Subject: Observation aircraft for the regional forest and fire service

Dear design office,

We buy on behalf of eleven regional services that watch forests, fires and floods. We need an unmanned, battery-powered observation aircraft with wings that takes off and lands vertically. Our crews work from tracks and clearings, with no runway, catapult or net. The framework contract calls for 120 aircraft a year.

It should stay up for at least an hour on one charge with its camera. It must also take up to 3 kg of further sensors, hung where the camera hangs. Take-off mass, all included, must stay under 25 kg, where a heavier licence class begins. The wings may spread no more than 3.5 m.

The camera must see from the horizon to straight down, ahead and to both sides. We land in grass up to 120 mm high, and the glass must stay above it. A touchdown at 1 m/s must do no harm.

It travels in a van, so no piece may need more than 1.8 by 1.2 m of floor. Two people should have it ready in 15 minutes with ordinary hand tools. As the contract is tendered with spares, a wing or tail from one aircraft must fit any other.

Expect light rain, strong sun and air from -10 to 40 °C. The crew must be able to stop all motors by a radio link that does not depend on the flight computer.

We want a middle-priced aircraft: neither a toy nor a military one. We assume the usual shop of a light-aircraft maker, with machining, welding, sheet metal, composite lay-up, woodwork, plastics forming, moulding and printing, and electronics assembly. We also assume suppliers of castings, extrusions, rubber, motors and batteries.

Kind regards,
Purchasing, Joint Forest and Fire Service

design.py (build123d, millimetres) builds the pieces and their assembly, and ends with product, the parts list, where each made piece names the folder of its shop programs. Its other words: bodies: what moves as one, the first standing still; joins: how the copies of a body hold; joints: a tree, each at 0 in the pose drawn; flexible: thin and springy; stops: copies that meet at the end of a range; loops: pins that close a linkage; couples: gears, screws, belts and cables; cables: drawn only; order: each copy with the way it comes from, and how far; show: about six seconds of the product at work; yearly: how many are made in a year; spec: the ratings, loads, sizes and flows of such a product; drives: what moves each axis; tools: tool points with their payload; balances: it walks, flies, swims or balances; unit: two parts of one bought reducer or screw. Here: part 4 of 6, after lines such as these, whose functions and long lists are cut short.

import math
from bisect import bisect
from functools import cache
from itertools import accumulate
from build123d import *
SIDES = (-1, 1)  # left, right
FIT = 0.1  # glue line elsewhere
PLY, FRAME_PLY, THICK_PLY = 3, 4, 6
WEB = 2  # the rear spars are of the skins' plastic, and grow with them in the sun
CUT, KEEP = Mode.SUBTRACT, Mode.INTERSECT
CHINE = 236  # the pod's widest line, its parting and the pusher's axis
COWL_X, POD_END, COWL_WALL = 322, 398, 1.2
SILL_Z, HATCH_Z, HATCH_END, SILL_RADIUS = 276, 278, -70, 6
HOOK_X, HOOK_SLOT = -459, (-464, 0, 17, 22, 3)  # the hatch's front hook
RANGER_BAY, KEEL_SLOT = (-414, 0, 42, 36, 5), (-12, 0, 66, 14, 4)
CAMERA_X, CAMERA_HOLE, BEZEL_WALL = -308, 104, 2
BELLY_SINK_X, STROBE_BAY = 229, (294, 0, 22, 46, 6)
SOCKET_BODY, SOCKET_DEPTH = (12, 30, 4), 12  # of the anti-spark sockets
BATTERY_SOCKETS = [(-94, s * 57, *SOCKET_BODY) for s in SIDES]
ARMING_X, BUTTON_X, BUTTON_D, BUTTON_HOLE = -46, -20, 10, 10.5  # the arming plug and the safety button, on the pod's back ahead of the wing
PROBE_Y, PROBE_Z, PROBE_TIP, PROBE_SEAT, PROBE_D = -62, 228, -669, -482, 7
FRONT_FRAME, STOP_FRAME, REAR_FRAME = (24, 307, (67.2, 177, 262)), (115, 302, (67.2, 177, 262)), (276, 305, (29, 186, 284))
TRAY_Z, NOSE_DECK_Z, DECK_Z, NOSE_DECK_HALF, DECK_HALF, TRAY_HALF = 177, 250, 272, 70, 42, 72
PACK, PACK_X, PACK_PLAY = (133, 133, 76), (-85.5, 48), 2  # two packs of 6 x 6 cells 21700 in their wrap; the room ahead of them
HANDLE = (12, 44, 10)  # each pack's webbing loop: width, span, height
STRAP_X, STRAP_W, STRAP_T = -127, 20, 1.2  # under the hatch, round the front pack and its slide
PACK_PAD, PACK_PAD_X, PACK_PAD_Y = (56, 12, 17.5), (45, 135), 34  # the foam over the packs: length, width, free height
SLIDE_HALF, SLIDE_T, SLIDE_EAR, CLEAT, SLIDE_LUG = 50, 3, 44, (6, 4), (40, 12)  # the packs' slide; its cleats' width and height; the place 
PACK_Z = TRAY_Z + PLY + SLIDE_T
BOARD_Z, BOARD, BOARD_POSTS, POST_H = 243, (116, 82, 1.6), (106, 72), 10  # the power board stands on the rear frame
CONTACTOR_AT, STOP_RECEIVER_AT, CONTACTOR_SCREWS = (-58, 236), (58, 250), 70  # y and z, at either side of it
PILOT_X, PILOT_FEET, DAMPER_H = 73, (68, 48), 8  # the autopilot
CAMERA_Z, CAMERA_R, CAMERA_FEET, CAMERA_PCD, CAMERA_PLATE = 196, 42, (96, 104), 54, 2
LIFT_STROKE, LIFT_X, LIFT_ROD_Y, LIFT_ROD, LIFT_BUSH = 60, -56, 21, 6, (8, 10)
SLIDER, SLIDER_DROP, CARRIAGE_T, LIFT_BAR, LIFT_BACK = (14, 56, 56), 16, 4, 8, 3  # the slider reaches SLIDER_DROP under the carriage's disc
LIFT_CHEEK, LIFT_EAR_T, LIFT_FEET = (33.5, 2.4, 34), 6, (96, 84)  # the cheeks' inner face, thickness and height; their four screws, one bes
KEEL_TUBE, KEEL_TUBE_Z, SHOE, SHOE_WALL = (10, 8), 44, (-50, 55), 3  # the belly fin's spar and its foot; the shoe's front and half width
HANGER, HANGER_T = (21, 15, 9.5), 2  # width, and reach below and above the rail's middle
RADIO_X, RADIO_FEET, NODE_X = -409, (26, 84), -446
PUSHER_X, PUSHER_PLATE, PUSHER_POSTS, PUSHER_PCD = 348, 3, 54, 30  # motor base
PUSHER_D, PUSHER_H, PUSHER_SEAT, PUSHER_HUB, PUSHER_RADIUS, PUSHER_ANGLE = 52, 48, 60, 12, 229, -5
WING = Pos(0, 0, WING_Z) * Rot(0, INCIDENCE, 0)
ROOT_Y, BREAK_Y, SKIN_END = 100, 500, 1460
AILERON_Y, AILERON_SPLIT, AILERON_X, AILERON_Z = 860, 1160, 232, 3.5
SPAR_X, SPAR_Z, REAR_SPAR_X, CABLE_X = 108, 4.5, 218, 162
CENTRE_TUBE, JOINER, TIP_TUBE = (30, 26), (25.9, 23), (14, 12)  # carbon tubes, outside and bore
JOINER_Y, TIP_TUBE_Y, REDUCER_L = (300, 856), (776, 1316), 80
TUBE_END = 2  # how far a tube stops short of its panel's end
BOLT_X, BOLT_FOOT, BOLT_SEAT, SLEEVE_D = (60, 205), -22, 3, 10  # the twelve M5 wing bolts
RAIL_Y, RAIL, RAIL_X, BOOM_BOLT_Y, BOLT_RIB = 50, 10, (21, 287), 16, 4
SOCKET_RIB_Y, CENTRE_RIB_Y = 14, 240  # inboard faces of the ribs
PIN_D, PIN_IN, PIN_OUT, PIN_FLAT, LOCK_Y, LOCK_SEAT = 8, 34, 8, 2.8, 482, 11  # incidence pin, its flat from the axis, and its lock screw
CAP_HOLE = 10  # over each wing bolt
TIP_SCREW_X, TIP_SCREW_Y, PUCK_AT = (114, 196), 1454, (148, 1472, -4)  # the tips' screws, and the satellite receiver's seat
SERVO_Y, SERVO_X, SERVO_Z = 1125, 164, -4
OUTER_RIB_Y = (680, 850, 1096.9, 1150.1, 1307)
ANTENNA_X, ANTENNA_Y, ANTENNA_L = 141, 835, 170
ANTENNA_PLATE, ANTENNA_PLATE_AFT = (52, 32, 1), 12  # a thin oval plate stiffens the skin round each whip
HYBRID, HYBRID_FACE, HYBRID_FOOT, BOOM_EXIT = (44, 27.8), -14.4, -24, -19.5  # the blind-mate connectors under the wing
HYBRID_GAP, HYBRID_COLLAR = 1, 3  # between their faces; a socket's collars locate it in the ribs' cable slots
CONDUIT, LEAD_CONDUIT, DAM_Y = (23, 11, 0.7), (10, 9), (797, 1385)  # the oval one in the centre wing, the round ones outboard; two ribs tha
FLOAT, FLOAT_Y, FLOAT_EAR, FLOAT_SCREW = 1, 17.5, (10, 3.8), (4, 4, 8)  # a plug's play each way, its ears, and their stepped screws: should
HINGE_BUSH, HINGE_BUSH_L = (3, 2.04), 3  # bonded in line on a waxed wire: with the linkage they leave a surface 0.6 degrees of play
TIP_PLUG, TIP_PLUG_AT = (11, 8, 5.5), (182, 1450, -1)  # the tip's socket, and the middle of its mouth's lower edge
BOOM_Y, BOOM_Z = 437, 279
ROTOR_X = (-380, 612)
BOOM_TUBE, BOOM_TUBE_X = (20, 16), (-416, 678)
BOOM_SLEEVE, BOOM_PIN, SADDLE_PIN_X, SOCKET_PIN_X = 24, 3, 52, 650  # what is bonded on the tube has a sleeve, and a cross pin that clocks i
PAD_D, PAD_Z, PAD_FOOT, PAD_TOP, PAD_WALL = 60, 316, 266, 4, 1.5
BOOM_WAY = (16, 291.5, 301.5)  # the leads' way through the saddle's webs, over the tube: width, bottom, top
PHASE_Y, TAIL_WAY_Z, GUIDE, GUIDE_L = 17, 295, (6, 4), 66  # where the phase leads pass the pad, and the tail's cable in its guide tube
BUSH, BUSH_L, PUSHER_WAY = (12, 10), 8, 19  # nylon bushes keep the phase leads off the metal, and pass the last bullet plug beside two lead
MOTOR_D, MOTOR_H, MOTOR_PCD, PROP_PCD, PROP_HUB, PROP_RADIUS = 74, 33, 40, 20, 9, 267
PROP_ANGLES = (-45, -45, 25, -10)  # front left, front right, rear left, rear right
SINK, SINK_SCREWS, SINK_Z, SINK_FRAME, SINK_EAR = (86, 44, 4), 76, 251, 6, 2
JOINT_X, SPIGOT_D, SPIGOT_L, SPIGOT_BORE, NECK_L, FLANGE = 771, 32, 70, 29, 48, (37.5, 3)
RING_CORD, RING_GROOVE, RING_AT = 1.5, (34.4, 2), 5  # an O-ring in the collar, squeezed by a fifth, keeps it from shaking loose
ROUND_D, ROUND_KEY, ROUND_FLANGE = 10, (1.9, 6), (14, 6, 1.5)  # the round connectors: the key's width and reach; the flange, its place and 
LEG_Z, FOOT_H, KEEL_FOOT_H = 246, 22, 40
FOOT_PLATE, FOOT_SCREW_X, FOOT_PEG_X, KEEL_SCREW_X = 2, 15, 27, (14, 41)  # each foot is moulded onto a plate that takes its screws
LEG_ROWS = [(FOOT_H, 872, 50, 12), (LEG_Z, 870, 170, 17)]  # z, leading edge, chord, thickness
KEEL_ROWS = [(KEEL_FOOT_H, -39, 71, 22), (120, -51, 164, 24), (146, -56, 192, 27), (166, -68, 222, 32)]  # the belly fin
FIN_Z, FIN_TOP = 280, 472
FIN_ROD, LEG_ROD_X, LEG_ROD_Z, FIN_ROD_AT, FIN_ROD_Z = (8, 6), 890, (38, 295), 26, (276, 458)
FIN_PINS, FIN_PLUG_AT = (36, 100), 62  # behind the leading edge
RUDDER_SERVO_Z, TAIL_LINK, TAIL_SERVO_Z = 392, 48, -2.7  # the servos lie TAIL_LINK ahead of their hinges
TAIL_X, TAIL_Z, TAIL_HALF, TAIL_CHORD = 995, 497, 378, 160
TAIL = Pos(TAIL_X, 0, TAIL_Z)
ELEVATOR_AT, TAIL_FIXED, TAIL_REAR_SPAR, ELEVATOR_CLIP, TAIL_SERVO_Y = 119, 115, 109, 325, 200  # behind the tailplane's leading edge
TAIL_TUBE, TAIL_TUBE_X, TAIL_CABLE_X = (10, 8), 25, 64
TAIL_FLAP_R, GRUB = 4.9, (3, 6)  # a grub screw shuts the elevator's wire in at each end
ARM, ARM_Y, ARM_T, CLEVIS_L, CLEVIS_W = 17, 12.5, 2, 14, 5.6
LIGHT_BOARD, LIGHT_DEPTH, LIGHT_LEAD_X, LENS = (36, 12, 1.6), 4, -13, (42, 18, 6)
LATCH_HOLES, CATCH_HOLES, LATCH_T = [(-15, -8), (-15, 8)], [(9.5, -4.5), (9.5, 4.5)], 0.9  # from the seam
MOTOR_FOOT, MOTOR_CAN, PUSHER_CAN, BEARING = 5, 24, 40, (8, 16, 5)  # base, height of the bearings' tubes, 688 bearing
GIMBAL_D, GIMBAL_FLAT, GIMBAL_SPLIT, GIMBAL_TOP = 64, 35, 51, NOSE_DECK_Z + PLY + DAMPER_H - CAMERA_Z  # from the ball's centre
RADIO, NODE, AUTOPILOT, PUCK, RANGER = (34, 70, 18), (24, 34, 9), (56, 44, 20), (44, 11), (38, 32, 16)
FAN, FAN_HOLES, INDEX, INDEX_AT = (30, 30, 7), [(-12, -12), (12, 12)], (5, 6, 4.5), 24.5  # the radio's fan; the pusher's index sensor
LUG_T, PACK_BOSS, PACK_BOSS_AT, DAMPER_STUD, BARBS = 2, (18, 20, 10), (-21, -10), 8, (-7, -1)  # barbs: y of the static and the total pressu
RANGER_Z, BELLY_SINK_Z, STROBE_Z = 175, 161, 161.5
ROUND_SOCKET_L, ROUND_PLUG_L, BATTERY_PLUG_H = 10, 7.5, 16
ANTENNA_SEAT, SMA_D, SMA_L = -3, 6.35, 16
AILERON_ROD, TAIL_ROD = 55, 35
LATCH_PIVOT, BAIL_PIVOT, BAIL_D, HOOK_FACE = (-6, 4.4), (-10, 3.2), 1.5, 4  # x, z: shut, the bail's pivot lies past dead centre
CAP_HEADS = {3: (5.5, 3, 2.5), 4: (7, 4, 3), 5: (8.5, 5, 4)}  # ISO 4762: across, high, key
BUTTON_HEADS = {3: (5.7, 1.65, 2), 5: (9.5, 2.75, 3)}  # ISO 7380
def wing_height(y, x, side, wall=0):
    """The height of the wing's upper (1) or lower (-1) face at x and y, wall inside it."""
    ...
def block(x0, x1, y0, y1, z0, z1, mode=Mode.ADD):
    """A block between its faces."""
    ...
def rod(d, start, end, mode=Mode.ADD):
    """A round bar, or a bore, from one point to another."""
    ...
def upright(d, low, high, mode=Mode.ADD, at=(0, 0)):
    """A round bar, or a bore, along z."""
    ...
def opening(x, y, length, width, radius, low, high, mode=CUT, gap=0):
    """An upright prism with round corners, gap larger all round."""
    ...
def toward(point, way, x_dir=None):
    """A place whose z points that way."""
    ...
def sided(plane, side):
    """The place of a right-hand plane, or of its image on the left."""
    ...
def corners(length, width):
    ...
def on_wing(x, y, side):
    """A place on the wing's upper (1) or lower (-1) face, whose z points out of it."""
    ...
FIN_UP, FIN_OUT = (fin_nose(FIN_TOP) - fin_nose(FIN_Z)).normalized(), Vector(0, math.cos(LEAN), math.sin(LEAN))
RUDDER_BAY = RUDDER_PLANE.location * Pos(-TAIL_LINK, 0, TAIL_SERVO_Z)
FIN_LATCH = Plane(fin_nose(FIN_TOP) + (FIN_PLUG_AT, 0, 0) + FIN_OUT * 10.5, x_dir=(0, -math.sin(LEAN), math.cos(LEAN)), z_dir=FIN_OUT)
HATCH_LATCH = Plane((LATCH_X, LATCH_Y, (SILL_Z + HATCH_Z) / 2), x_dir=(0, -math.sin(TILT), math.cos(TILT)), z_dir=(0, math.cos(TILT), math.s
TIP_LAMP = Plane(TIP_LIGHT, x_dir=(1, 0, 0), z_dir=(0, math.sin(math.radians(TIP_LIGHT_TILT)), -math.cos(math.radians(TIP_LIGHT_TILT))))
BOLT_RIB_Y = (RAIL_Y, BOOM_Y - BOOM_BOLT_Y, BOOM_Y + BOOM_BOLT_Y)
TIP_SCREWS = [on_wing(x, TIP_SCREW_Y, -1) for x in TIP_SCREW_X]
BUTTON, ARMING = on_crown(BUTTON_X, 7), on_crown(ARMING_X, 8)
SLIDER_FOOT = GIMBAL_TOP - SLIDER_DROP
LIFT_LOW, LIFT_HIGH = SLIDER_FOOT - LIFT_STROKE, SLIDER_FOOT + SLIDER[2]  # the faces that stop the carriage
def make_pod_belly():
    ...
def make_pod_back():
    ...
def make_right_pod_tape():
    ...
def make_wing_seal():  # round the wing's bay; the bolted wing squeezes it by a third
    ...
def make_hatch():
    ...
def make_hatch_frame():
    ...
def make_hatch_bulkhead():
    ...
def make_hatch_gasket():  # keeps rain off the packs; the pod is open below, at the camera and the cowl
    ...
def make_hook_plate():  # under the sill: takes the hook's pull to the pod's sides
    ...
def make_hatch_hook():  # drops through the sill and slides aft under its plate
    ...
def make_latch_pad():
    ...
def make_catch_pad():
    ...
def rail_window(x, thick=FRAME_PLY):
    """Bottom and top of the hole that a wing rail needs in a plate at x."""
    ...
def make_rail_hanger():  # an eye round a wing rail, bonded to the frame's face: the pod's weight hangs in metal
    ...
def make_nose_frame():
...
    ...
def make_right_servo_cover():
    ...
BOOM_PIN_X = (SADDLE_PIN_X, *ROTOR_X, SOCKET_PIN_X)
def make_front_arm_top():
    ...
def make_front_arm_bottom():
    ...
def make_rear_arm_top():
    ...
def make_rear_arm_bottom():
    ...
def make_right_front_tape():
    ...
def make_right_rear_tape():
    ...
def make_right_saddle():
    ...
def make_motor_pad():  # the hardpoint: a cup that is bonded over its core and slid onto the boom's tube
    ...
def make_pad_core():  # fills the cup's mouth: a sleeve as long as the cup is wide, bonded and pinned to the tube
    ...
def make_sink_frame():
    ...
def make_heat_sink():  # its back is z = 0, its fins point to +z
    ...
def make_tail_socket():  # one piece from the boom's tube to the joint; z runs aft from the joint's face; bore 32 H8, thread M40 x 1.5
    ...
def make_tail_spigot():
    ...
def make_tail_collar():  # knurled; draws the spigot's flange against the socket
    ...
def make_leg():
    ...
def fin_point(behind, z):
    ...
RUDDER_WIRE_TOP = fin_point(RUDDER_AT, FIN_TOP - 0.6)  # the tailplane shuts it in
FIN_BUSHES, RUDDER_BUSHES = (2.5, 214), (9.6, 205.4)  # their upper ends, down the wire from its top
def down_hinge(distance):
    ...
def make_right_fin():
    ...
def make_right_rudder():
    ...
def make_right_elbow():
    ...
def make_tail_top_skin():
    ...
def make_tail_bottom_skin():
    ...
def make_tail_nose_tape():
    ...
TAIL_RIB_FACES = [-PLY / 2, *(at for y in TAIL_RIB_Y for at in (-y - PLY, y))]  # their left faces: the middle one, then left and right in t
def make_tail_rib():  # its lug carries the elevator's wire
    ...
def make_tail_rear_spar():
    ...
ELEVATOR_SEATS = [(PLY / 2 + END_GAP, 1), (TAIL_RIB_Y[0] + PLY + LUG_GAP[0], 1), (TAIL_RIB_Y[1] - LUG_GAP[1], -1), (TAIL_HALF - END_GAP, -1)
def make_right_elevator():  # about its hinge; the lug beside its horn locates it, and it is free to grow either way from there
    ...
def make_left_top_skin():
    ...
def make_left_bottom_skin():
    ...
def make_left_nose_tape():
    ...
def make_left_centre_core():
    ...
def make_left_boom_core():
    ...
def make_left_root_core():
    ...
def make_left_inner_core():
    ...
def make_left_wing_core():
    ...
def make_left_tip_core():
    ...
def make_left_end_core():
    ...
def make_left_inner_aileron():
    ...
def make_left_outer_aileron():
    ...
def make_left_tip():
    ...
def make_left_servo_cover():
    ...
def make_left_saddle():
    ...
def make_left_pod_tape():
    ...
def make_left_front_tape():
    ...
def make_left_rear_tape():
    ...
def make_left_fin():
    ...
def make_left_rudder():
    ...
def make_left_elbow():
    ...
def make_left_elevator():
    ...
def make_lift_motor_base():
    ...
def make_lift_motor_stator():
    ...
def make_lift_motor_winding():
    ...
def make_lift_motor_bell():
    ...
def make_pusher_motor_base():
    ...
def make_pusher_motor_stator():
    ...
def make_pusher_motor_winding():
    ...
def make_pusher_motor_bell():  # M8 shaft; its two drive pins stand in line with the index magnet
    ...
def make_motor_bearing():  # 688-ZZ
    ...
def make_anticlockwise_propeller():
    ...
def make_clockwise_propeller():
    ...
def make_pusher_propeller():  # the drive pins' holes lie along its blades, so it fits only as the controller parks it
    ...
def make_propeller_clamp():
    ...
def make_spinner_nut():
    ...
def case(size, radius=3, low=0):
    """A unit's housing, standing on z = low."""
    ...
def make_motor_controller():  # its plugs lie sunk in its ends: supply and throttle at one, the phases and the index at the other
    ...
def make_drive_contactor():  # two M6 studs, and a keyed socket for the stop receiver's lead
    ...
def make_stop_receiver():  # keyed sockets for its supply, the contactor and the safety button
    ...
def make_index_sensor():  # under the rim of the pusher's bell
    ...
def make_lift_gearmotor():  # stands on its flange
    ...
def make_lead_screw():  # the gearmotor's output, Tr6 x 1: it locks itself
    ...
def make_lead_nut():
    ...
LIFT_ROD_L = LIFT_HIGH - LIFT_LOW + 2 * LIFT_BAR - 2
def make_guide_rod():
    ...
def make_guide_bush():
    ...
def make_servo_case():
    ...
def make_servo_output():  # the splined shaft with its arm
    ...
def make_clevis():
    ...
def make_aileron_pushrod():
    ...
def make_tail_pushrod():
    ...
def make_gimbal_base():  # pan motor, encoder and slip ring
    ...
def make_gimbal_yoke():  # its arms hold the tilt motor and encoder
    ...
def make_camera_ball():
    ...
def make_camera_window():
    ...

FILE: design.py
# ---------------------------------------------------------------- bought: avionics and supply
def lugged_case(size, feet):
    with BuildPart() as unit:
        case(size)
        chamfer(unit.edges().group_by(Axis.Z)[-1], 1)
        case((max(size[0], feet[0] + 8), feet[1] + 8, LUG_T))
        with Locations(*corners(*feet)):
            Hole(1.6)
    return unit.part


def make_autopilot():
    with BuildPart() as unit:
        add(lugged_case(AUTOPILOT, PILOT_FEET))
        with Locations(*[(s * AUTOPILOT[0] / 2, y, AUTOPILOT[2] - 5) for s in SIDES for y in (-12, 0, 12)]):  # spare keyed sockets
            Box(8, 9, 4, mode=CUT)
    return unit.part


def make_radio():
    with BuildPart() as unit:
        add(lugged_case(RADIO, RADIO_FEET))
        with Locations((0, 0, RADIO[2])):
            with GridLocations(0, 6, 1, 10):
                Box(RADIO[0], 3, 12, mode=CUT)
        for at in FAN_HOLES:
            upright(6, LUG_T, RADIO[2] - 1, at=at)
            upright(3, RADIO[2] - 7, RADIO[2], CUT, at)
    return unit.part


def make_radio_fan():  # blows down through the radio's fins; air comes in round the camera and leaves by the cowl
    with BuildPart() as fan:
        case(FAN)
        upright(FAN[0] - 2, 0, FAN[2], CUT)
        upright(14, 0.5, FAN[2])
        with Locations((0, 0, FAN[2] - 0.5)):
            Box(FAN[0] - 1, 2, 1)
            Box(2, FAN[0] - 1, 1)
        with Locations(*FAN_HOLES):
            Hole(1.6)
    return fan.part


def make_airspeed_sensor():
    with BuildPart() as unit:
        case(NODE)
        for y in BARBS:
            upright(2, -7, 0, at=(0, y))
    return unit.part


def make_satellite_receiver():
    with BuildPart() as unit:
        upright(PUCK[0], 0, PUCK[1])
        fillet(unit.edges().group_by(Axis.Z)[-1], 5)
    return unit.part


def make_rangefinder():
    with BuildPart() as unit:
        case(RANGER)
        for s in SIDES:
            upright(14, -4, 0, at=(s * 8, 0))
            upright(12, -4, -3, CUT, (s * 8, 0))
    return unit.part


def make_airspeed_probe():  # z runs forward from its seat
    length = PROBE_SEAT - PROBE_TIP
    with BuildPart() as probe:
        with BuildSketch(Plane.XZ):
            Polygon((1, 0), (PROBE_D / 2, 0), (PROBE_D / 2, length - 10), (2.6, length - 3), (1.4, length), (1, length), align=None)
        revolve(axis=Axis.Z)
    return probe.part


@cache
def make_battery_pack():
    with BuildPart() as pack:
        case(PACK, 5)
        fillet(pack.edges().group_by(Axis.Z)[0], 4)
        opening(*PACK_BOSS_AT, *PACK_BOSS[:2], 2, PACK[2], PACK[2] + PACK_BOSS[2], Mode.ADD)  # its leads leave here, forward
        width, span, height = HANDLE
        with BuildSketch(Plane.YZ.offset(3 - PACK[0] / 2)):  # the loop that it is pulled forward and lifted out by
            with Locations((0, PACK[2])):
                RectangleRounded(span, 2 * height, 6)
                RectangleRounded(span - 3, 2 * height - 3, 4.5, mode=CUT)
        extrude(amount=width)
    return pack.part


@cache
def make_battery_strap():
    under = SLIDE_T - STRAP_T - 0.2
    with BuildPart() as strap:
        with BuildSketch(Plane.YZ):
            with Locations((0, (PACK[2] - under) / 2)):
                RectangleRounded(PACK[1] + 2 * STRAP_T, PACK[2] + under + 2 * STRAP_T, STRAP_T)
                Rectangle(PACK[1], PACK[2] + under, mode=CUT)
        extrude(amount=STRAP_W / 2, both=True)
    return strap.part


@cache
def make_battery_socket():
    with BuildPart() as socket:
        case((*SOCKET_BODY[:2], SOCKET_DEPTH), SOCKET_BODY[2], -SOCKET_DEPTH)
        case((SOCKET_BODY[0] + 4, SOCKET_BODY[1] + 3, 2), 4)
        opening(0, 0, *SOCKET_BODY, -6, 2, gap=-1.5)
    return socket.part


@cache
def make_battery_plug():
    return power_plug(BATTERY_PLUG_H)


def power_plug(height):
    with BuildPart() as plug:
        opening(0, 0, *SOCKET_BODY, -5.8, 2, Mode.ADD, 0.02 - 1.5)  # a tight push in its socket
        opening(0, 0, *SOCKET_BODY, 2, height, Mode.ADD, -0.5)
    return plug.part


def make_arming_plug():  # bridges its two poles, and goes in or comes out only while the contactor is open; its eye takes a flag
    with BuildPart() as plug:
        add(power_plug(12))
        rod(5, (-SOCKET_BODY[0], 0, 7.5), (SOCKET_BODY[0], 0, 7.5), CUT)
    return plug.part


def make_safety_button():
    with BuildPart() as button:
        upright(BUTTON_D, -13, 0)
        upright(BUTTON_D + 4, 0, 1)
        upright(BUTTON_D - 2, 1, 2)
    return button.part


@cache
def make_wing_socket():  # its leads leave by a collar at each side
    with BuildPart() as socket:
        case((*HYBRID, 25.3), 2, HYBRID_FACE)
        opening(0, 0, HYBRID[0] - 7.6, HYBRID[1] - 7.6, 3, HYBRID_FACE, HYBRID_FACE + 10)
        chamfer(socket.faces().sort_by(Axis.Z)[0].inner_wires()[0].edges(), 1)
        for s in SIDES:
            with BuildSketch(Plane((0, s * HYBRID[1] / 2, SPAR_Z), x_dir=(1, 0, 0), z_dir=(0, s, 0))):
                SlotOverall(*CONDUIT[:2])
                SlotOverall(*(size - 2 * CONDUIT[2] for size in CONDUIT[:2]), mode=CUT)
            extrude(amount=HYBRID_COLLAR)
    return socket.part


@cache
def make_wing_plug():  # it floats on two stepped screws, and its chamfer and the socket's gather 2.5 mm
    shoulder, (width, thick) = HYBRID_FACE - HYBRID_GAP, FLOAT_EAR
    with BuildPart() as plug:
        case((HYBRID[0] - 8, HYBRID[1] - 8, 9.5), 3, shoulder)
        chamfer(plug.edges().group_by(Axis.Z)[-1], 1.5)
        case((*HYBRID, shoulder - HYBRID_FOOT), 2, HYBRID_FOOT)
        with BuildSketch(Plane.XY.offset(HYBRID_FOOT)):
            SlotCenterToCenter(2 * FLOAT_Y, width, 90)
        extrude(amount=thick)
        for s in SIDES:
            upright(FLOAT_SCREW[2] + 2 * FLOAT, HYBRID_FOOT + thick, shoulder, CUT, (0, s * FLOAT_Y))
            upright(FLOAT_SCREW[0] + 2 * FLOAT, HYBRID_FOOT, shoulder, CUT, (0, s * FLOAT_Y))
    return plug.part


@cache
def make_float_screw():  # its shoulder seats on the insert, and leaves the plug's ear 0.2 free
    d, length, head = FLOAT_SCREW
    with BuildPart() as screw:
        upright(head, 0, 2)
        chamfer(screw.edges().group_by(Axis.Z)[-1], 0.3)
        upright(d, -length, 0)
        upright(3, -length - 5, 0)
        hexagon(2, 0.3, 2, CUT)
    return screw.part


@cache
def make_tip_socket():  # its mouth is at y = 0 and faces -y
    width, length, height = TIP_PLUG
    with BuildPart() as socket:
        block(-width / 2, width / 2, 0, length, 0, height)
        block(1 - width / 2, width / 2 - 1, 0, 5, 1, height - 1, CUT)
        block(2, 3, 0, 5, 1, 2)  # its key
    return socket.part


@cache
def make_tip_plug():
    width, _, height = TIP_PLUG
    with BuildPart() as plug:
        block(-width / 2, width / 2, -6, 0, 0, height)
        block(0.98 - width / 2, width / 2 - 0.98, 0, 4.8, 0.98, height - 0.98)  # a tight push in its socket
        block(1.9, 3.1, 0, 4.8, 0, 2.1, CUT)
    return plug.part


@cache
def make_boom_plug():  # right-angled: its leads leave fore and aft, over the boom's tube
    with BuildPart() as plug:
        add(make_wing_plug())
        with Locations(*[(s * HYBRID[0] / 2, 0, BOOM_EXIT) for s in SIDES]):
            Box(6, BOOM_WAY[0], 6, mode=CUT)
    return plug.part


def round_body(start, end, flanged):
    """A round connector's shell: the key clocks it, and its flange, or else its back, sets its depth."""
    upright(ROUND_D, *sorted((start, end)))
    block(0, ROUND_KEY[1], -ROUND_KEY[0] / 2, ROUND_KEY[0] / 2, *sorted((start, end)))
    if flanged:
        d, at, thick = ROUND_FLANGE
        upright(d, *sorted((math.copysign(at, end), math.copysign(at + thick, end))))


@cache
def make_round_socket(flanged=True):  # its contacts float, and its mouth leads the plug in
    with BuildPart() as socket:
        round_body(0, -ROUND_SOCKET_L, flanged)
        upright(7.2, -6, 0, CUT)
        with Locations((0, 0, -0.3)):
            Cone(3.6, 4.2, 0.6, mode=CUT)
    return socket.part


@cache
def make_round_plug(flanged=True):
    with BuildPart() as plug:
        upright(7, -5.8, 0.1)
        chamfer(plug.edges().group_by(Axis.Z)[0], 0.6)
        round_body(0.1, ROUND_PLUG_L, flanged)
    return plug.part


def make_fin_socket():
    return make_round_socket(False)


def make_fin_plug():
    return make_round_plug(False)


@cache
def make_antenna_socket():  # SMA, 1/4-36
    with BuildPart() as socket:
        with BuildSketch():
            RegularPolygon(4, 6, major_radius=False)
        extrude(amount=2)
        upright(SMA_D, -SMA_L, 0)
    return socket.part


@cache
def make_antenna():  # z runs down from its cap
    with BuildPart() as whip:
        with BuildSketch(Plane.XZ):
            Polygon((SMA_D / 2, 0), (5, 0), (5, 22), (3.5, 34), (3, ANTENNA_L - 2), (2, ANTENNA_L), (0, ANTENNA_L), (0, 5), (SMA_D / 2, 5), align=None)
        revolve(axis=Axis.Z)
    return whip.part


# ---------------------------------------------------------------- bought: tubes, latches and fasteners
@cache
def tube(size, length):
    with BuildPart() as pipe:
        upright(size[0], 0, length)
        upright(size[1], 0, length, CUT)
    return pipe.part


def make_centre_spar():
    return tube(CENTRE_TUBE, 2 * (BREAK_Y - TUBE_END))


def make_wing_joiner():
    return tube(JOINER, JOINER_Y[1] - JOINER_Y[0])


def make_tip_spar():
    return tube(TIP_TUBE, TIP_TUBE_Y[1] - TIP_TUBE_Y[0])


@cache
def make_boom_tube():  # its four pin holes lie in one plane
    with BuildPart() as pipe:
        add(tube(BOOM_TUBE, BOOM_TUBE_X[1] - BOOM_TUBE_X[0]))
        for x in BOOM_PIN_X:
            rod(BOOM_PIN + FIT, (-BOOM_SLEEVE, 0, x - BOOM_TUBE_X[0]), (BOOM_SLEEVE, 0, x - BOOM_TUBE_X[0]), CUT)
    return pipe.part


def make_keel_spar():
    return tube(KEEL_TUBE, TRAY_Z - 1 - KEEL_TUBE_Z)


def make_cable_guide():
    return tube(GUIDE, GUIDE_L)


@cache
def make_centre_conduit():
    (width, height, wall), (start, end) = CONDUIT, CONDUIT_Y["Centre"]
    with BuildPart() as conduit:
        with BuildSketch():
            SlotOverall(width, height, 90)
            SlotOverall(width - 2 * wall, height - 2 * wall, 90, mode=CUT)
        extrude(amount=end - start)
    return conduit.part


def make_lead_conduit(name):
    start, end = CONDUIT_Y[name]
    return tube(LEAD_CONDUIT, end - start)


def make_hinge_bush():
    return tube(HINGE_BUSH, HINGE_BUSH_L)


def make_horn_bush():
    return tube(HINGE_BUSH, ARM_T)


def make_lead_bush():
    return tube(BUSH, BUSH_L)


def make_tail_spar():
    return tube(TAIL_TUBE, 2 * (TAIL_HALF - TUBE_END))


def make_leg_spar():
    return tube(FIN_ROD, LEG_ROD_Z[1] - LEG_ROD_Z[0])


def make_fin_spar():
    return tube(FIN_ROD, round((FIN_ROD_Z[1] - FIN_ROD_Z[0]) / FIN_UP.Z))


@cache
def make_latch_base():
    with BuildPart() as base:
        opening(-15, 0, 24, 22, 3, 0, LATCH_T, Mode.ADD)
        for s in SIDES:
            block(LATCH_PIVOT[0] - 2, LATCH_PIVOT[0] + 2, *sorted((s * 2.9, s * 3.8)), 0, LATCH_PIVOT[1] + 1.5)
        rod(1.6, (LATCH_PIVOT[0], -4.8, LATCH_PIVOT[1]), (LATCH_PIVOT[0], 4.8, LATCH_PIVOT[1]))
        with Locations(*LATCH_HOLES):
            Hole(1.2)
    return base.part


@cache
def make_latch_lever():
    with BuildPart() as lever:
        with BuildSketch(Plane.XZ):
            Polygon((-30, 7), (-30, 5.5), (-22, LATCH_T), (-8, LATCH_T), (-3.5, 2.5), (-3.5, 7), align=None)
            with Locations(LATCH_PIVOT, BAIL_PIVOT):
                Circle(0.83, mode=CUT)
        extrude(amount=4.8, both=True)
        block(-31, 0, -3.9, 3.9, 0, 7 - LATCH_T, CUT)
    return lever.part


@cache
def make_latch_bail():
    x, z, end, half = *BAIL_PIVOT, HOOK_FACE + BAIL_D / 2, 6.2
    with BuildPart() as bail:
        with BuildLine() as path:
            FilletPolyline((x, -3, z), (x, -half, z), (end, -half, z), (end, half, z), (x, half, z), (x, 3, z), radius=1.2)
        with BuildSketch(Plane((x, -3, z), z_dir=(0, -1, 0))):
            Circle(BAIL_D / 2)
        sweep(path=path.line)
    return bail.part


@cache
def make_latch_catch():
    lip = BAIL_PIVOT[1] + BAIL_D / 2
    with BuildPart() as catch:
        opening(7.5, 0, 11, 15, 2, 0, LATCH_T, Mode.ADD)
        block(HOOK_FACE - 1.5, HOOK_FACE, -3.5, 3.5, 0, lip + 1)
        block(HOOK_FACE, HOOK_FACE + 1.1, -3.5, 3.5, lip, lip + 1)
        with Locations(*CATCH_HOLES):
            Hole(1.2)
    return catch.part


@cache
def make_damper():
    with BuildPart() as damper:
        upright(8, 0, DAMPER_H)
        upright(3, -DAMPER_STUD, 0)
        upright(3, DAMPER_H - 4, DAMPER_H, CUT)
    return damper.part


@cache
def make_gel_mount():  # four carry the autopilot at 30 Hz, far under the blades' 143 to 210
    with BuildPart() as mount:
        with BuildSketch(Plane.XZ):
            Polygon((0, 0), (4, 0), (4, 1), (2.6, 2), (4, 3.5), (4, DAMPER_H), (0, DAMPER_H), align=None)
        revolve(axis=Axis.Z)
        upright(3, -DAMPER_STUD, 0)
        upright(3, DAMPER_H - 4, DAMPER_H, CUT)
    return mount.part


@cache
def make_bolt_cap():  # keeps rain out of the wing
    with BuildPart() as cap:
        with BuildSketch(Plane.XZ):
            Polygon((0, 0.8), (CAP_HOLE / 2, 0.8), (CAP_HOLE / 2 + 1.5, 0.3), (CAP_HOLE / 2 + 1.5, 0), (CAP_HOLE / 2, 0), (CAP_HOLE / 2, -2), (CAP_HOLE / 2 - 0.6, -3),
                    (CAP_HOLE / 2 - 1, -3), (CAP_HOLE / 2 - 1, 0), (0, 0), align=None)
        revolve(axis=Axis.Z)
    return cap.part


@cache
def make_grub_screw():
    with BuildPart() as screw:
        upright(GRUB[0], -GRUB[1], 0)
        hexagon(1.5, -2, 0, CUT)
    return screw.part


def hexagon(across_flats, low, high, mode=Mode.ADD):
    with BuildSketch(Plane.XY.offset(low)) as outline:
        RegularPolygon(across_flats / 2, 6, major_radius=False)
    extrude(outline.sketch, amount=high - low, mode=mode)


@cache
def threaded_hexagon(d, across_flats, height):
    with BuildPart() as nut:
        hexagon(across_flats, 0, height)
        Hole(d / 2)
    return nut.part


@cache
def make_lock_nut():  # M3, with a nylon ring
    with BuildPart() as nut:
        hexagon(5.5, 0, 2.4)
        with Locations((0, 0, 3.2)):
            Cone(2.6, 2.2, 1.6)
        Hole(1.5)
    return nut.part


@cache
def make_collar_ring():
    with BuildPart() as ring:
        Torus((SPIGOT_D + RING_CORD) / 2, RING_CORD / 2)
    return ring.part


def make_pushrod_nut():
    return threaded_hexagon(2.5, 5, 2)


def make_standoff():
    return threaded_hexagon(3, 5.5, POST_H)


@cache
def make_cap_screw(d, length):
    head, high, key = CAP_HEADS[d]
    with BuildPart() as screw:
        upright(head, 0, high)
        chamfer(screw.edges().group_by(Axis.Z)[-1], high / 10)
        upright(d, -length, 0)
        hexagon(key, 0.45 * high, high, CUT)
    return screw.part


@cache
def make_button_screw(length, d=3):
    head, high, key = BUTTON_HEADS[d]
    with BuildPart() as screw:
        with BuildSketch(Plane.XZ):
            with BuildLine():
                dome = ThreePointArc((head / 2, 0.15 * high), (0.386 * head, 0.67 * high), (0.6 * key, high))
                Polyline(dome @ 1, (0, high), (0, -length), (d / 2, -length), (d / 2, 0), (head / 2, 0), dome @ 0)
            make_face()
        revolve(axis=Axis.Z)
        hexagon(key, 0.36 * high, high, CUT)
    return screw.part


@cache
def make_tapping_screw(length):  # 2.2
    with BuildPart() as screw:
        with BuildSketch(Plane.XZ):
            Polygon((0, -length), (0.2, -length), (1.1, 1.76 - length), (1.1, 0), (2.1, 0), (2.1, 1.06), (1.4, 1.83), (0, 1.83), align=None)
        revolve(axis=Axis.Z)
        with Locations((0, 0, 1.83)):
            Box(2, 0.5, 2, mode=CUT)
            Box(0.5, 2, 2, mode=CUT)
    return screw.part


@cache
def make_insert(d, length):
    with BuildPart() as insert:
        upright(d + 1, -length, 0)
        Hole(d / 2)
    return insert.part


@cache
def make_dowel(d, length):
    with BuildPart() as pin:
        upright(d, 0, length)
        chamfer(pin.edges().filter_by(GeomType.CIRCLE), d / 10)
    return pin.part


# ---------------------------------------------------------------- where the copies go: left before right, front before rear
X, Y, Z = Vector(1, 0, 0), Vector(0, 1, 0), Vector(0, 0, 1)
FLIP, HERE = Rot(180, 0, 0), Location()
BOOMS = [Pos(0, s * BOOM_Y, 0) for s in SIDES]
ROTORS = [Pos(x, s * BOOM_Y, 0) * Rot(0, 0, turn) for x, turn in zip(ROTOR_X, (180, 0)) for s in SIDES]  # x runs away from the wing
MOTORS = [at * Pos(0, 0, PAD_Z) for at in ROTORS]
BELLS = [at * Rot(0, 0, angle) for at, angle in zip(MOTORS, PROP_ANGLES)]
PROPS = [at * Pos(0, 0, MOTOR_H) for at in BELLS]
PUSHER = toward((PUSHER_X, 0, CHINE), X, Y)
PUSHER_BELL = PUSHER * Rot(0, 0, PUSHER_ANGLE)
PUSHER_NUT = PUSHER_BELL * Pos(0, 0, PUSHER_SEAT + PUSHER_HUB)
COWL_FACE = toward((COWL_X, 0, CHINE), X, Y)
SINKS = [at * Pos(0, 0, SINK_Z) for at in ROTORS] + [Pos(BELLY_SINK_X, 0, BELLY_SINK_Z)]
SINK_HOLES = [at * Pos(s * SINK_SCREWS / 2, 0, 0) * FLIP for at in SINKS for s in SIDES]
CAMERA = Pos(CAMERA_X, 0, CAMERA_Z)
LIFT_HEAD = CAMERA * Pos(LIFT_X, 0, LIFT_HIGH + LIFT_BAR)
LIFT_HOLES = [CAMERA * Pos(x, y, GIMBAL_TOP) for x, y in corners(*LIFT_FEET)]
INDEX_SEAT = PUSHER * Rot(0, 0, -45) * Pos(INDEX_AT, 0, 0)
RADIO_SEAT, NODE_SEAT = (Pos(x, 0, NOSE_DECK_Z + PLY) for x in (RADIO_X, NODE_X))
PILOT_SEAT = Pos(PILOT_X, 0, DECK_Z + PLY + DAMPER_H)
RANGER_SEAT = Pos(RANGER_BAY[0], 0, RANGER_Z)
DAMPERS = [Pos(CAMERA_X + x, y, NOSE_DECK_Z + PLY) for x, y in corners(*CAMERA_FEET)]
GEL_MOUNTS = [PILOT_SEAT * Pos(x, y, -DAMPER_H) for x, y in corners(*PILOT_FEET)]
RADIO_HOLES = [RADIO_SEAT * Pos(x, y, 0) for x, y in corners(*RADIO_FEET)]
POSTS, CONTACTOR_FEET = ([toward((REAR_FRAME[0], y, z), -X, Z) for y, z in holes] for holes in (POST_HOLES, CONTACTOR_HOLES))
CONTACTOR_SEAT, STOP_SEAT = (toward((REAR_FRAME[0], y, z), -X, Z) for y, z in (CONTACTOR_AT, STOP_RECEIVER_AT))
BOARD_SEAT = toward((REAR_FRAME[0] - POST_H, 0, BOARD_Z), -X, Z)
PACKS = [Pos(x, 0, PACK_Z) for x in PACK_X]
BUSHES = [at * Pos(0, PHASE_Y, -BUSH_L) for at in MOTORS] + [PUSHER * Pos(0, -PUSHER_WAY, -BUSH_L)]
SILL_SOCKETS = [Pos(x, y, SILL_Z) for x, y, *_ in BATTERY_SOCKETS]
HANGERS = [Pos(x, s * RAIL_Y, sum(rail_window(x, HANGER_T)) / 2) for x in (FRONT_FRAME[0] - HANGER_T, STOP_FRAME[0] + FRAME_PLY) for s in SIDES]
CAPS = [WING * on_wing(x, y, 1) for x, y, _ in CENTRE_TOP_HOLES]
TIP_HOLES = [WING * sided(Plane(at), s) for s in SIDES for at in TIP_SCREWS]
LAMPS = [WING * sided(TIP_LAMP, s) for s in SIDES] + [toward((STROBE_BAY[0], 0, STROBE_Z), -Z, Y)]
LATCHES = [sided(HATCH_LATCH, s) for s in SIDES] + [at * sided(FIN_LATCH, s) for at, s in zip(BOOMS, SIDES)]
FEET, BELLY_FOOT = [at * Pos(LEG_ROWS[0][1], 0, 0) for at in BOOMS], Pos(KEEL_ROWS[0][1], 0, 0)

FOOT_HOLES = [at * Pos(FOOT_SCREW_X, 0, FOOT_H) * FLIP for at in FEET] + [BELLY_FOOT * Pos(x, 0, KEEL_FOOT_H) * FLIP for x in KEEL_SCREW_X]
HYBRIDS = [WING * Pos(CABLE_X, y, 0) for y in (-BOOM_Y, BOOM_Y, 0)]
FLOATS = [at * Pos(0, s * FLOAT_Y, HYBRID_FOOT) for at in HYBRIDS for s in SIDES]
TIP_PLUGS = [WING * Pos(TIP_PLUG_AT[0], s * TIP_PLUG_AT[1], TIP_PLUG_AT[2]) * Rot(0, 0, 90 - 90 * s) for s in SIDES]
BOLTS = [WING * Pos(x, y, 0) for x, y in WING_BOLTS]  # four into the pod, then the booms' inner and outer pairs
TAIL_JOINTS = [at * toward((JOINT_X, 0, BOOM_Z), X, Z) for at in BOOMS]
ROUNDS = ([WING * toward((CABLE_X, s * BREAK_Y, SPAR_Z), s * Y, X) for s in SIDES] + [at * Pos(0, 0, -SPIGOT_L - 0.5) for at in TAIL_JOINTS]
          + [at * sided(Plane(fin_point(FIN_PLUG_AT, FIN_TOP)), s) for at, s in zip(BOOMS, SIDES)])
ANTENNAS = [WING * Pos(ANTENNA_X, s * ANTENNA_Y, ANTENNA_SEAT) for s in SIDES]
UNDER_ANTENNA = [wing_height(ANTENNA_Y, ANTENNA_X + ANTENNA_PLATE_AFT + dx, -1) for dx in (-10, 0, 10)]
ANTENNA_PLATES = [WING * Pos(ANTENNA_X + ANTENNA_PLATE_AFT, s * ANTENNA_Y, UNDER_ANTENNA[1] - FIT) * Rot(0, math.degrees(math.atan2(UNDER_ANTENNA[0] - UNDER_ANTENNA[2], 20)), 0) for s in SIDES]
AILERON_HINGE, ELEVATOR_HINGE = WING * Pos(AILERON_X, 0, AILERON_Z), TAIL * Pos(ELEVATOR_AT, 0, 0)
# Servo bays: place, the side that the arm is on, and how far aft of and above the output the surface's hinge lies
BAYS = ([(WING * Pos(SERVO_X, s * SERVO_Y, SERVO_Z), s, AILERON_X - SERVO_X, AILERON_Z - SERVO_Z) for s in SIDES]
        + [(ELEVATOR_HINGE * Pos(-TAIL_LINK, s * TAIL_SERVO_Y, TAIL_SERVO_Z), -s, TAIL_LINK, -TAIL_SERVO_Z) for s in SIDES]
        + [(at * sided(Plane(RUDDER_BAY), s), s, TAIL_LINK, -TAIL_SERVO_Z) for at, s in zip(BOOMS, SIDES)])
SERVOS = [bay * (HERE if hand > 0 else FLIP) for bay, hand, *_ in BAYS]
LINKS = [(bay * Pos(0, hand * ARM_Y, -ARM) * Rot(0, -math.degrees(math.atan2(up, aft)), 0) * (HERE if hand > 0 else FLIP), math.hypot(aft, up)) for bay, hand, aft, up in BAYS]
CLEVISES = [at for link, length in LINKS for at in (link, link * Pos(length, 0, 0) * Rot(0, 180, 0))]


def ribs_at(inboard, thick=PLY, frame=WING):
    """The left and the right place of a flat rib, by its inboard face."""
    return [frame * Pos(0, y, 0) for y in (-inboard - thick, inboard)]


def spanwise(x, inboard, z, frame=WING):
    """The left and the right place of a piece whose z runs outboard."""
    return [frame * toward((x, s * inboard, z), s * Y, Z) for s in SIDES]


def along_hinge(hinge, side, seats):
    """The places of the bushes on one side of a hinge: each goes in at its y, its way."""
    return [hinge * toward(side * y * Y, side * way * Y) for y, way in seats]


def down_rudder(k, distances):
    """The places of bushes on a rudder's hinge."""
    return [BOOMS[k] * sided(Plane(down_hinge(at), z_dir=-FIN_UP), SIDES[k]) for at in distances]


HINGE_BUSHES = [*(along_hinge(hinge, s, seats) for hinge, seats in ((AILERON_HINGE, AILERON_SEATS), (ELEVATOR_HINGE, ELEVATOR_SEATS)) for s in SIDES),
                *(down_rudder(k, RUDDER_BUSHES) for k in (0, 1))]  # by surface
WING_BUSHES = [at for s in SIDES for at in along_hinge(AILERON_HINGE, s, [(AILERON_Y, -1), (OUTER_RIB_Y[3], 1), (SKIN_END, 1)])]  # in the aileron rib, the hinge rib and the tip
TAIL_BUSHES = along_hinge(ELEVATOR_HINGE, 1, [*((y, 1) for y in TAIL_RIB_FACES), (-TAIL_HALF, -1), (TAIL_HALF, 1)])  # in the ribs and the elbows


if __name__ == "__main__":
    assembly = Compound(children=[
        HERE * make_pod_belly(),  # Pod belly-1
        HERE * make_pod_back(),  # Pod back-1
        HERE * make_left_pod_tape(),  # Left pod tape-1
        HERE * make_right_pod_tape(),  # Right pod tape-1
        HERE * make_wing_seal(),  # Wing seal-1
        HERE * make_hatch(),  # Hatch-1
        HERE * make_hatch_frame(),  # Hatch frame-1
        HERE * make_hatch_bulkhead(),  # Hatch bulkhead-1
        HERE * make_hatch_gasket(),  # Hatch gasket-1
        HERE * make_hook_plate(),  # Hook plate-1
        Pos(HOOK_X, 0, 0) * make_hatch_hook(),  # Hatch hook-1
        *[place * make_latch_pad() for place in LATCHES[:2]],  # Latch pad
        *[place * make_catch_pad() for place in LATCHES[:2]],  # Catch pad
        HERE * make_nose_frame(),  # Nose frame-1
        HERE * make_bay_frame(),  # Bay frame-1
        HERE * make_front_frame(),  # Front frame-1
        HERE * make_stop_frame(),  # Stop frame-1
        HERE * make_rear_frame(),  # Rear frame-1
        HERE * make_battery_tray(),  # Battery tray-1
        HERE * make_pack_slide(),  # Pack slide-1
        HERE * make_trim_bar(),  # Trim bar-1
        *[Pos(x, s * PACK_PAD_Y, DECK_Z) * make_pack_pad() for x in PACK_PAD_X for s in SIDES],  # Pack pad
        HERE * make_autopilot_deck(),  # Autopilot deck-1
        HERE * make_nose_deck(),  # Nose deck-1
        CAMERA * Pos(0, 0, GIMBAL_TOP) * make_camera_plate(),  # Camera plate-1
        CAMERA * make_lift_frame(),  # Lift frame-1
        CAMERA * make_camera_carriage(),  # Camera carriage-1
        *[WING * Pos(0, s * RAIL_Y, 0) * make_wing_rail() for s in SIDES],  # Wing rail
        *[place * make_rail_hanger() for place in HANGERS],  # Rail hanger
        WING * make_plug_bridge(),  # Plug bridge-1
        HERE * make_firewall(),  # Firewall-1
        PUSHER * Pos(0, 0, -PUSHER_PLATE) * make_pusher_plate(),  # Pusher plate-1
        HERE * make_cowl(),  # Cowl-1
        HERE * make_belly_fin(),  # Belly fin-1
        HERE * make_keel_shoe(),  # Keel shoe-1
        *[place * make_foot() for place in FEET],  # Foot
        *[place * make_foot_plate() for place in FEET],  # Foot plate
        BELLY_FOOT * make_belly_foot(),  # Belly foot-1
        BELLY_FOOT * make_belly_foot_plate(),  # Belly foot plate-1
        HERE * make_camera_bezel(),  # Camera bezel-1
        HERE * make_rangefinder_bezel(),  # Rangefinder bezel-1
        LAMPS[2] * make_strobe_holder(),  # Strobe holder-1
        LAMPS[0] * make_lens(),  # Red lens-1
        LAMPS[1] * make_lens(),  # Green lens-1
        LAMPS[2] * make_lens(),  # Clear lens-1
        *[place * Pos(0, 0, -LIGHT_DEPTH) * make_light_board() for place in LAMPS],  # Light board
        BOARD_SEAT * make_power_board(),  # Power board-1
        HERE * make_probe_socket(),  # Probe socket-1
        WING * make_centre_top_skin(),  # Centre top skin-1
        WING * make_centre_bottom_skin(),  # Centre bottom skin-1
        WING * make_left_top_skin(),  # Left top skin-1
        WING * make_right_top_skin(),  # Right top skin-1
        WING * make_left_bottom_skin(),  # Left bottom skin-1
        WING * make_right_bottom_skin(),  # Right bottom skin-1
        WING * make_centre_nose_tape(),  # Centre nose tape-1
        WING * make_left_nose_tape(),  # Left nose tape-1
        WING * make_right_nose_tape(),  # Right nose tape-1
        WING * make_left_centre_core(),  # Left centre core-1
        WING * make_right_centre_core(),  # Right centre core-1
        WING * make_left_boom_core(),  # Left boom core-1
        WING * make_right_boom_core(),  # Right boom core-1
        WING * make_left_root_core(),  # Left root core-1
        WING * make_right_root_core(),  # Right root core-1
        WING * make_left_inner_core(),  # Left inner core-1
        WING * make_right_inner_core(),  # Right inner core-1
        WING * make_left_wing_core(),  # Left wing core-1
        WING * make_right_wing_core(),  # Right wing core-1
        WING * make_left_tip_core(),  # Left tip core-1
        WING * make_right_tip_core(),  # Right tip core-1
        WING * make_left_end_core(),  # Left end core-1
        WING * make_right_end_core(),  # Right end core-1
        *[place * make_socket_rib() for place in ribs_at(SOCKET_RIB_Y)],  # Socket rib
        *[place * make_centre_rib() for place in ribs_at(CENTRE_RIB_Y)],  # Centre rib
        *[place * make_end_rib() for place in ribs_at(BREAK_Y - THICK_PLY, THICK_PLY)],  # End rib
        *[place * make_root_rib() for place in ribs_at(BREAK_Y, THICK_PLY)],  # Root rib
        *[place * make_inner_rib() for place in ribs_at(OUTER_RIB_Y[0])],  # Inner rib
        *[place * make_antenna_rib() for place in ribs_at(OUTER_RIB_Y[1])],  # Antenna rib
        *[place * make_servo_rib() for place in ribs_at(OUTER_RIB_Y[2])],  # Servo rib
        *[place * make_hinge_rib() for place in ribs_at(OUTER_RIB_Y[3])],  # Hinge rib
        *[place * make_tip_rib() for place in ribs_at(OUTER_RIB_Y[4])],  # Tip rib
        *[place * make_inner_dam() for place in ribs_at(DAM_Y[0])],  # Inner dam
        *[place * make_end_dam() for place in ribs_at(DAM_Y[1])],  # End dam
        *[place * make_aileron_rib() for place in ribs_at(AILERON_Y - THICK_PLY, THICK_PLY)],  # Aileron rib
        *[place * make_pod_bolt_rib() for place in ribs_at(BOLT_RIB_Y[0], 0)],  # Pod bolt rib
        *[place * make_inner_bolt_rib() for place in ribs_at(BOLT_RIB_Y[1], 0)],  # Inner bolt rib
        *[place * make_outer_bolt_rib() for place in ribs_at(BOLT_RIB_Y[2], 0)],  # Outer bolt rib
        *[place * make_bolt_sleeve() for place in BOLTS],  # Bolt sleeve
        WING * Pos(REAR_SPAR_X, 0, 0) * make_centre_rear_spar(),  # Centre rear spar-1
        *[WING * Pos(REAR_SPAR_X + WEB / 2, 0, 0) * Rot(0, 0, 90 - 90 * s) * Pos(-WEB / 2, 0, 0) * make_outer_rear_spar() for s in SIDES],  # Outer rear spar
        *[WING * Pos(BOLT_X[1], s * LOCK_Y, 0) * Rot(0, 0, 90 - 90 * s) * make_pin_block() for s in SIDES],  # Pin block
        *[place * FLIP * make_incidence_pin() for place in spanwise(BOLT_X[1], BREAK_Y, SPAR_Z)],  # Incidence pin
        *[place * make_spar_reducer() for place in spanwise(SPAR_X, TIP_TUBE_Y[0], SPAR_Z)],  # Spar reducer
        *[WING * Pos(ANTENNA_X, s * ANTENNA_Y, 0) * Rot(0, 0, 90 - 90 * s) * make_antenna_block() for s in SIDES],  # Antenna block
        *[place * make_antenna_plate() for place in ANTENNA_PLATES],  # Antenna plate
        AILERON_HINGE * make_left_inner_aileron(),  # Left inner aileron-1
        AILERON_HINGE * make_right_inner_aileron(),  # Right inner aileron-1
        AILERON_HINGE * make_left_outer_aileron(),  # Left outer aileron-1
        AILERON_HINGE * make_right_outer_aileron(),  # Right outer aileron-1
        *[place * make_aileron_wire() for place in spanwise(AILERON_X, AILERON_WIRE_Y, AILERON_Z)],  # Aileron wire
        WING * make_left_tip(),  # Left tip-1
        WING * make_right_tip(),  # Right tip-1
        *[bay * make_servo_frame() for bay, *_ in BAYS[:4]],  # Servo frame
        *[bay * make_left_servo_cover() for bay, hand, *_ in BAYS if hand < 0],  # Left servo cover
        *[bay * make_right_servo_cover() for bay, hand, *_ in BAYS if hand > 0],  # Right servo cover
        *[place * make_front_arm_top() for place in BOOMS],  # Front arm top
        *[place * make_front_arm_bottom() for place in BOOMS],  # Front arm bottom
        *[place * make_rear_arm_top() for place in BOOMS],  # Rear arm top
        *[place * make_rear_arm_bottom() for place in BOOMS],  # Rear arm bottom
        *[place * make_left_front_tape() for place in BOOMS],  # Left front tape
        *[place * make_right_front_tape() for place in BOOMS],  # Right front tape
        *[place * make_left_rear_tape() for place in BOOMS],  # Left rear tape
        *[place * make_right_rear_tape() for place in BOOMS],  # Right rear tape
        BOOMS[0] * make_left_saddle(),  # Left saddle-1
        BOOMS[1] * make_right_saddle(),  # Right saddle-1
        *[place * make_motor_pad() for place in ROTORS],  # Motor pad
        *[place * make_pad_core() for place in ROTORS],  # Pad core
        *[place * make_sink_frame() for place in SINKS],  # Sink frame
        *[place * FLIP * make_heat_sink() for place in SINKS],  # Heat sink
        *[place * make_tail_socket() for place in TAIL_JOINTS],  # Tail socket
        *[place * make_tail_spigot() for place in TAIL_JOINTS],  # Tail spigot
        *[place * make_tail_collar() for place in TAIL_JOINTS],  # Tail collar
        *[place * make_leg() for place in BOOMS],  # Leg
        BOOMS[0] * make_left_fin(),  # Left fin-1
        BOOMS[1] * make_right_fin(),  # Right fin-1
        BOOMS[0] * make_left_rudder(),  # Left rudder-1
        BOOMS[1] * make_right_rudder(),  # Right rudder-1
        *[at * sided(Plane(RUDDER_WIRE_TOP, z_dir=-FIN_UP), s) * make_rudder_wire() for at, s in zip(BOOMS, SIDES)],  # Rudder wire
        HERE * make_left_elbow(),  # Left elbow-1
        HERE * make_right_elbow(),  # Right elbow-1
        TAIL * make_tail_top_skin(),  # Tail top skin-1
        TAIL * make_tail_bottom_skin(),  # Tail bottom skin-1
        TAIL * make_tail_nose_tape(),  # Tail nose tape-1
        *[TAIL * Pos(0, y, 0) * make_tail_rib() for y in TAIL_RIB_FACES],  # Tail rib
        TAIL * make_tail_rear_spar(),  # Tail rear spar-1
        ELEVATOR_HINGE * make_left_elevator(),  # Left elevator-1
        ELEVATOR_HINGE * make_right_elevator(),  # Right elevator-1
        ELEVATOR_HINGE * toward(-ELEVATOR_WIRE / 2 * Y, Y) * make_elevator_wire(),  # Elevator wire-1
        *[place * make_lift_motor_base() for place in MOTORS],  # Lift motor base
        *[place * make_lift_motor_stator() for place in MOTORS],  # Lift motor stator
        *[place * make_lift_motor_winding() for place in MOTORS],  # Lift motor winding
        *[place * Pos(0, 0, z) * make_motor_bearing() for place in MOTORS for z in (0, MOTOR_CAN - BEARING[2])],  # Lift motor bearing
        *[place * make_lift_motor_bell() for place in BELLS],  # Lift motor bell
        *[place * make_clockwise_propeller() for place in PROPS[::3]],  # Clockwise propeller
        *[place * make_anticlockwise_propeller() for place in PROPS[1:3]],  # Anticlockwise propeller
        *[place * Pos(0, 0, PROP_HUB) * make_propeller_clamp() for place in PROPS],  # Propeller clamp
        PUSHER * make_pusher_motor_base(),  # Pusher motor base-1
        PUSHER * make_pusher_motor_stator(),  # Pusher motor stator-1
        PUSHER * make_pusher_motor_winding(),  # Pusher motor winding-1
        *[PUSHER * Pos(0, 0, z) * make_motor_bearing() for z in (0, PUSHER_CAN - BEARING[2])],  # Pusher motor bearing
        PUSHER_BELL * make_pusher_motor_bell(),  # Pusher motor bell-1
        PUSHER_NUT * FLIP * make_pusher_propeller(),  # Pusher propeller-1
        PUSHER_NUT * make_spinner_nut(),  # Spinner nut-1
        INDEX_SEAT * make_index_sensor(),  # Index sensor-1
        *[place * make_motor_controller() for place in SINKS],  # Motor controller
        CONTACTOR_SEAT * make_drive_contactor(),  # Drive contactor-1
        STOP_SEAT * make_stop_receiver(),  # Stop receiver-1
        *[place * make_servo_case() for place in SERVOS],  # Servo case
        *[bay * Rot(0, 0, 90 - 90 * hand) * make_servo_output() for bay, hand, *_ in BAYS],  # Servo output
        *[place * make_clevis() for place in CLEVISES],  # Clevis
        *[link * toward(((length + AILERON_ROD) / 2, 0, 0), X) * make_aileron_pushrod() for link, length in LINKS[:2]],  # Aileron pushrod
        *[link * toward(((length + TAIL_ROD) / 2, 0, 0), X) * make_tail_pushrod() for link, length in LINKS[2:]],  # Tail pushrod
        *[place * toward(CLEVIS_L * X, X) * make_pushrod_nut() for place in CLEVISES],  # Pushrod nut
        CAMERA * make_gimbal_base(),  # Gimbal base-1
        CAMERA * make_gimbal_yoke(),  # Gimbal yoke-1
        CAMERA * make_camera_ball(),  # Camera ball-1
        CAMERA * make_camera_window(),  # Camera window-1
        LIFT_HEAD * make_lift_gearmotor(),  # Lift gearmotor-1
        LIFT_HEAD * make_lead_screw(),  # Lead screw-1
        CAMERA * Pos(LIFT_X, 0, SLIDER_FOOT + SLIDER[2] / 2) * make_lead_nut(),  # Lead nut-1
        *[LIFT_HEAD * Pos(0, s * LIFT_ROD_Y, -LIFT_ROD_L) * make_guide_rod() for s in SIDES],  # Guide rod
        *[CAMERA * Pos(LIFT_X, s * LIFT_ROD_Y, z) * make_guide_bush() for z in (SLIDER_FOOT, LIFT_HIGH - LIFT_BUSH[1]) for s in SIDES],  # Guide bush
        PILOT_SEAT * make_autopilot(),  # Autopilot-1
        RADIO_SEAT * make_radio(),  # Radio-1
        RADIO_SEAT * Pos(0, 0, RADIO[2]) * make_radio_fan(),  # Radio fan-1
        NODE_SEAT * make_airspeed_sensor(),  # Airspeed sensor-1
        WING * Pos(PUCK_AT) * make_satellite_receiver(),  # Satellite receiver-1
        RANGER_SEAT * make_rangefinder(),  # Rangefinder-1
        toward((PROBE_SEAT, PROBE_Y, PROBE_Z), -X) * make_airspeed_probe(),  # Airspeed probe-1
        *[place * make_battery_pack() for place in PACKS],  # Battery pack
        Pos(STRAP_X, 0, PACK_Z) * make_battery_strap(),  # Battery strap-1
        *[place * make_battery_socket() for place in (*SILL_SOCKETS, ARMING)],  # Battery socket
        *[place * make_battery_plug() for place in SILL_SOCKETS],  # Battery plug
        ARMING * make_arming_plug(),  # Arming plug-1
        BUTTON * make_safety_button(),  # Safety button-1
        *[place * make_wing_socket() for place in HYBRIDS],  # Wing socket
        HYBRIDS[2] * make_wing_plug(),  # Wing plug-1
        *[place * make_boom_plug() for place in HYBRIDS[:2]],  # Boom plug
        *[place * make_round_socket() for place in ROUNDS[:4]],  # Round socket
        *[place * make_round_plug() for place in ROUNDS[:4]],  # Round plug
        *[place * make_fin_socket() for place in ROUNDS[4:]],  # Fin socket
        *[place * make_fin_plug() for place in ROUNDS[4:]],  # Fin plug
        *[place * make_tip_socket() for place in TIP_PLUGS],  # Tip socket
        *[place * make_tip_plug() for place in TIP_PLUGS],  # Tip plug
        *[place * make_antenna_socket() for place in ANTENNAS],  # Antenna socket
        *[place * Pos(0, 0, 5 - SMA_L) * FLIP * make_antenna() for place in ANTENNAS],  # Antenna
        WING * toward((SPAR_X, TUBE_END - BREAK_Y, SPAR_Z), Y) * make_centre_spar(),  # Centre spar-1
        *[place * make_wing_joiner() for place in spanwise(SPAR_X, JOINER_Y[0], SPAR_Z)],  # Wing joiner
        *[place * make_tip_spar() for place in spanwise(SPAR_X, TIP_TUBE_Y[0], SPAR_Z)],  # Tip spar
        *[place * toward((BOOM_TUBE_X[0], 0, BOOM_Z), X, Z) * make_boom_tube() for place in BOOMS],  # Boom tube
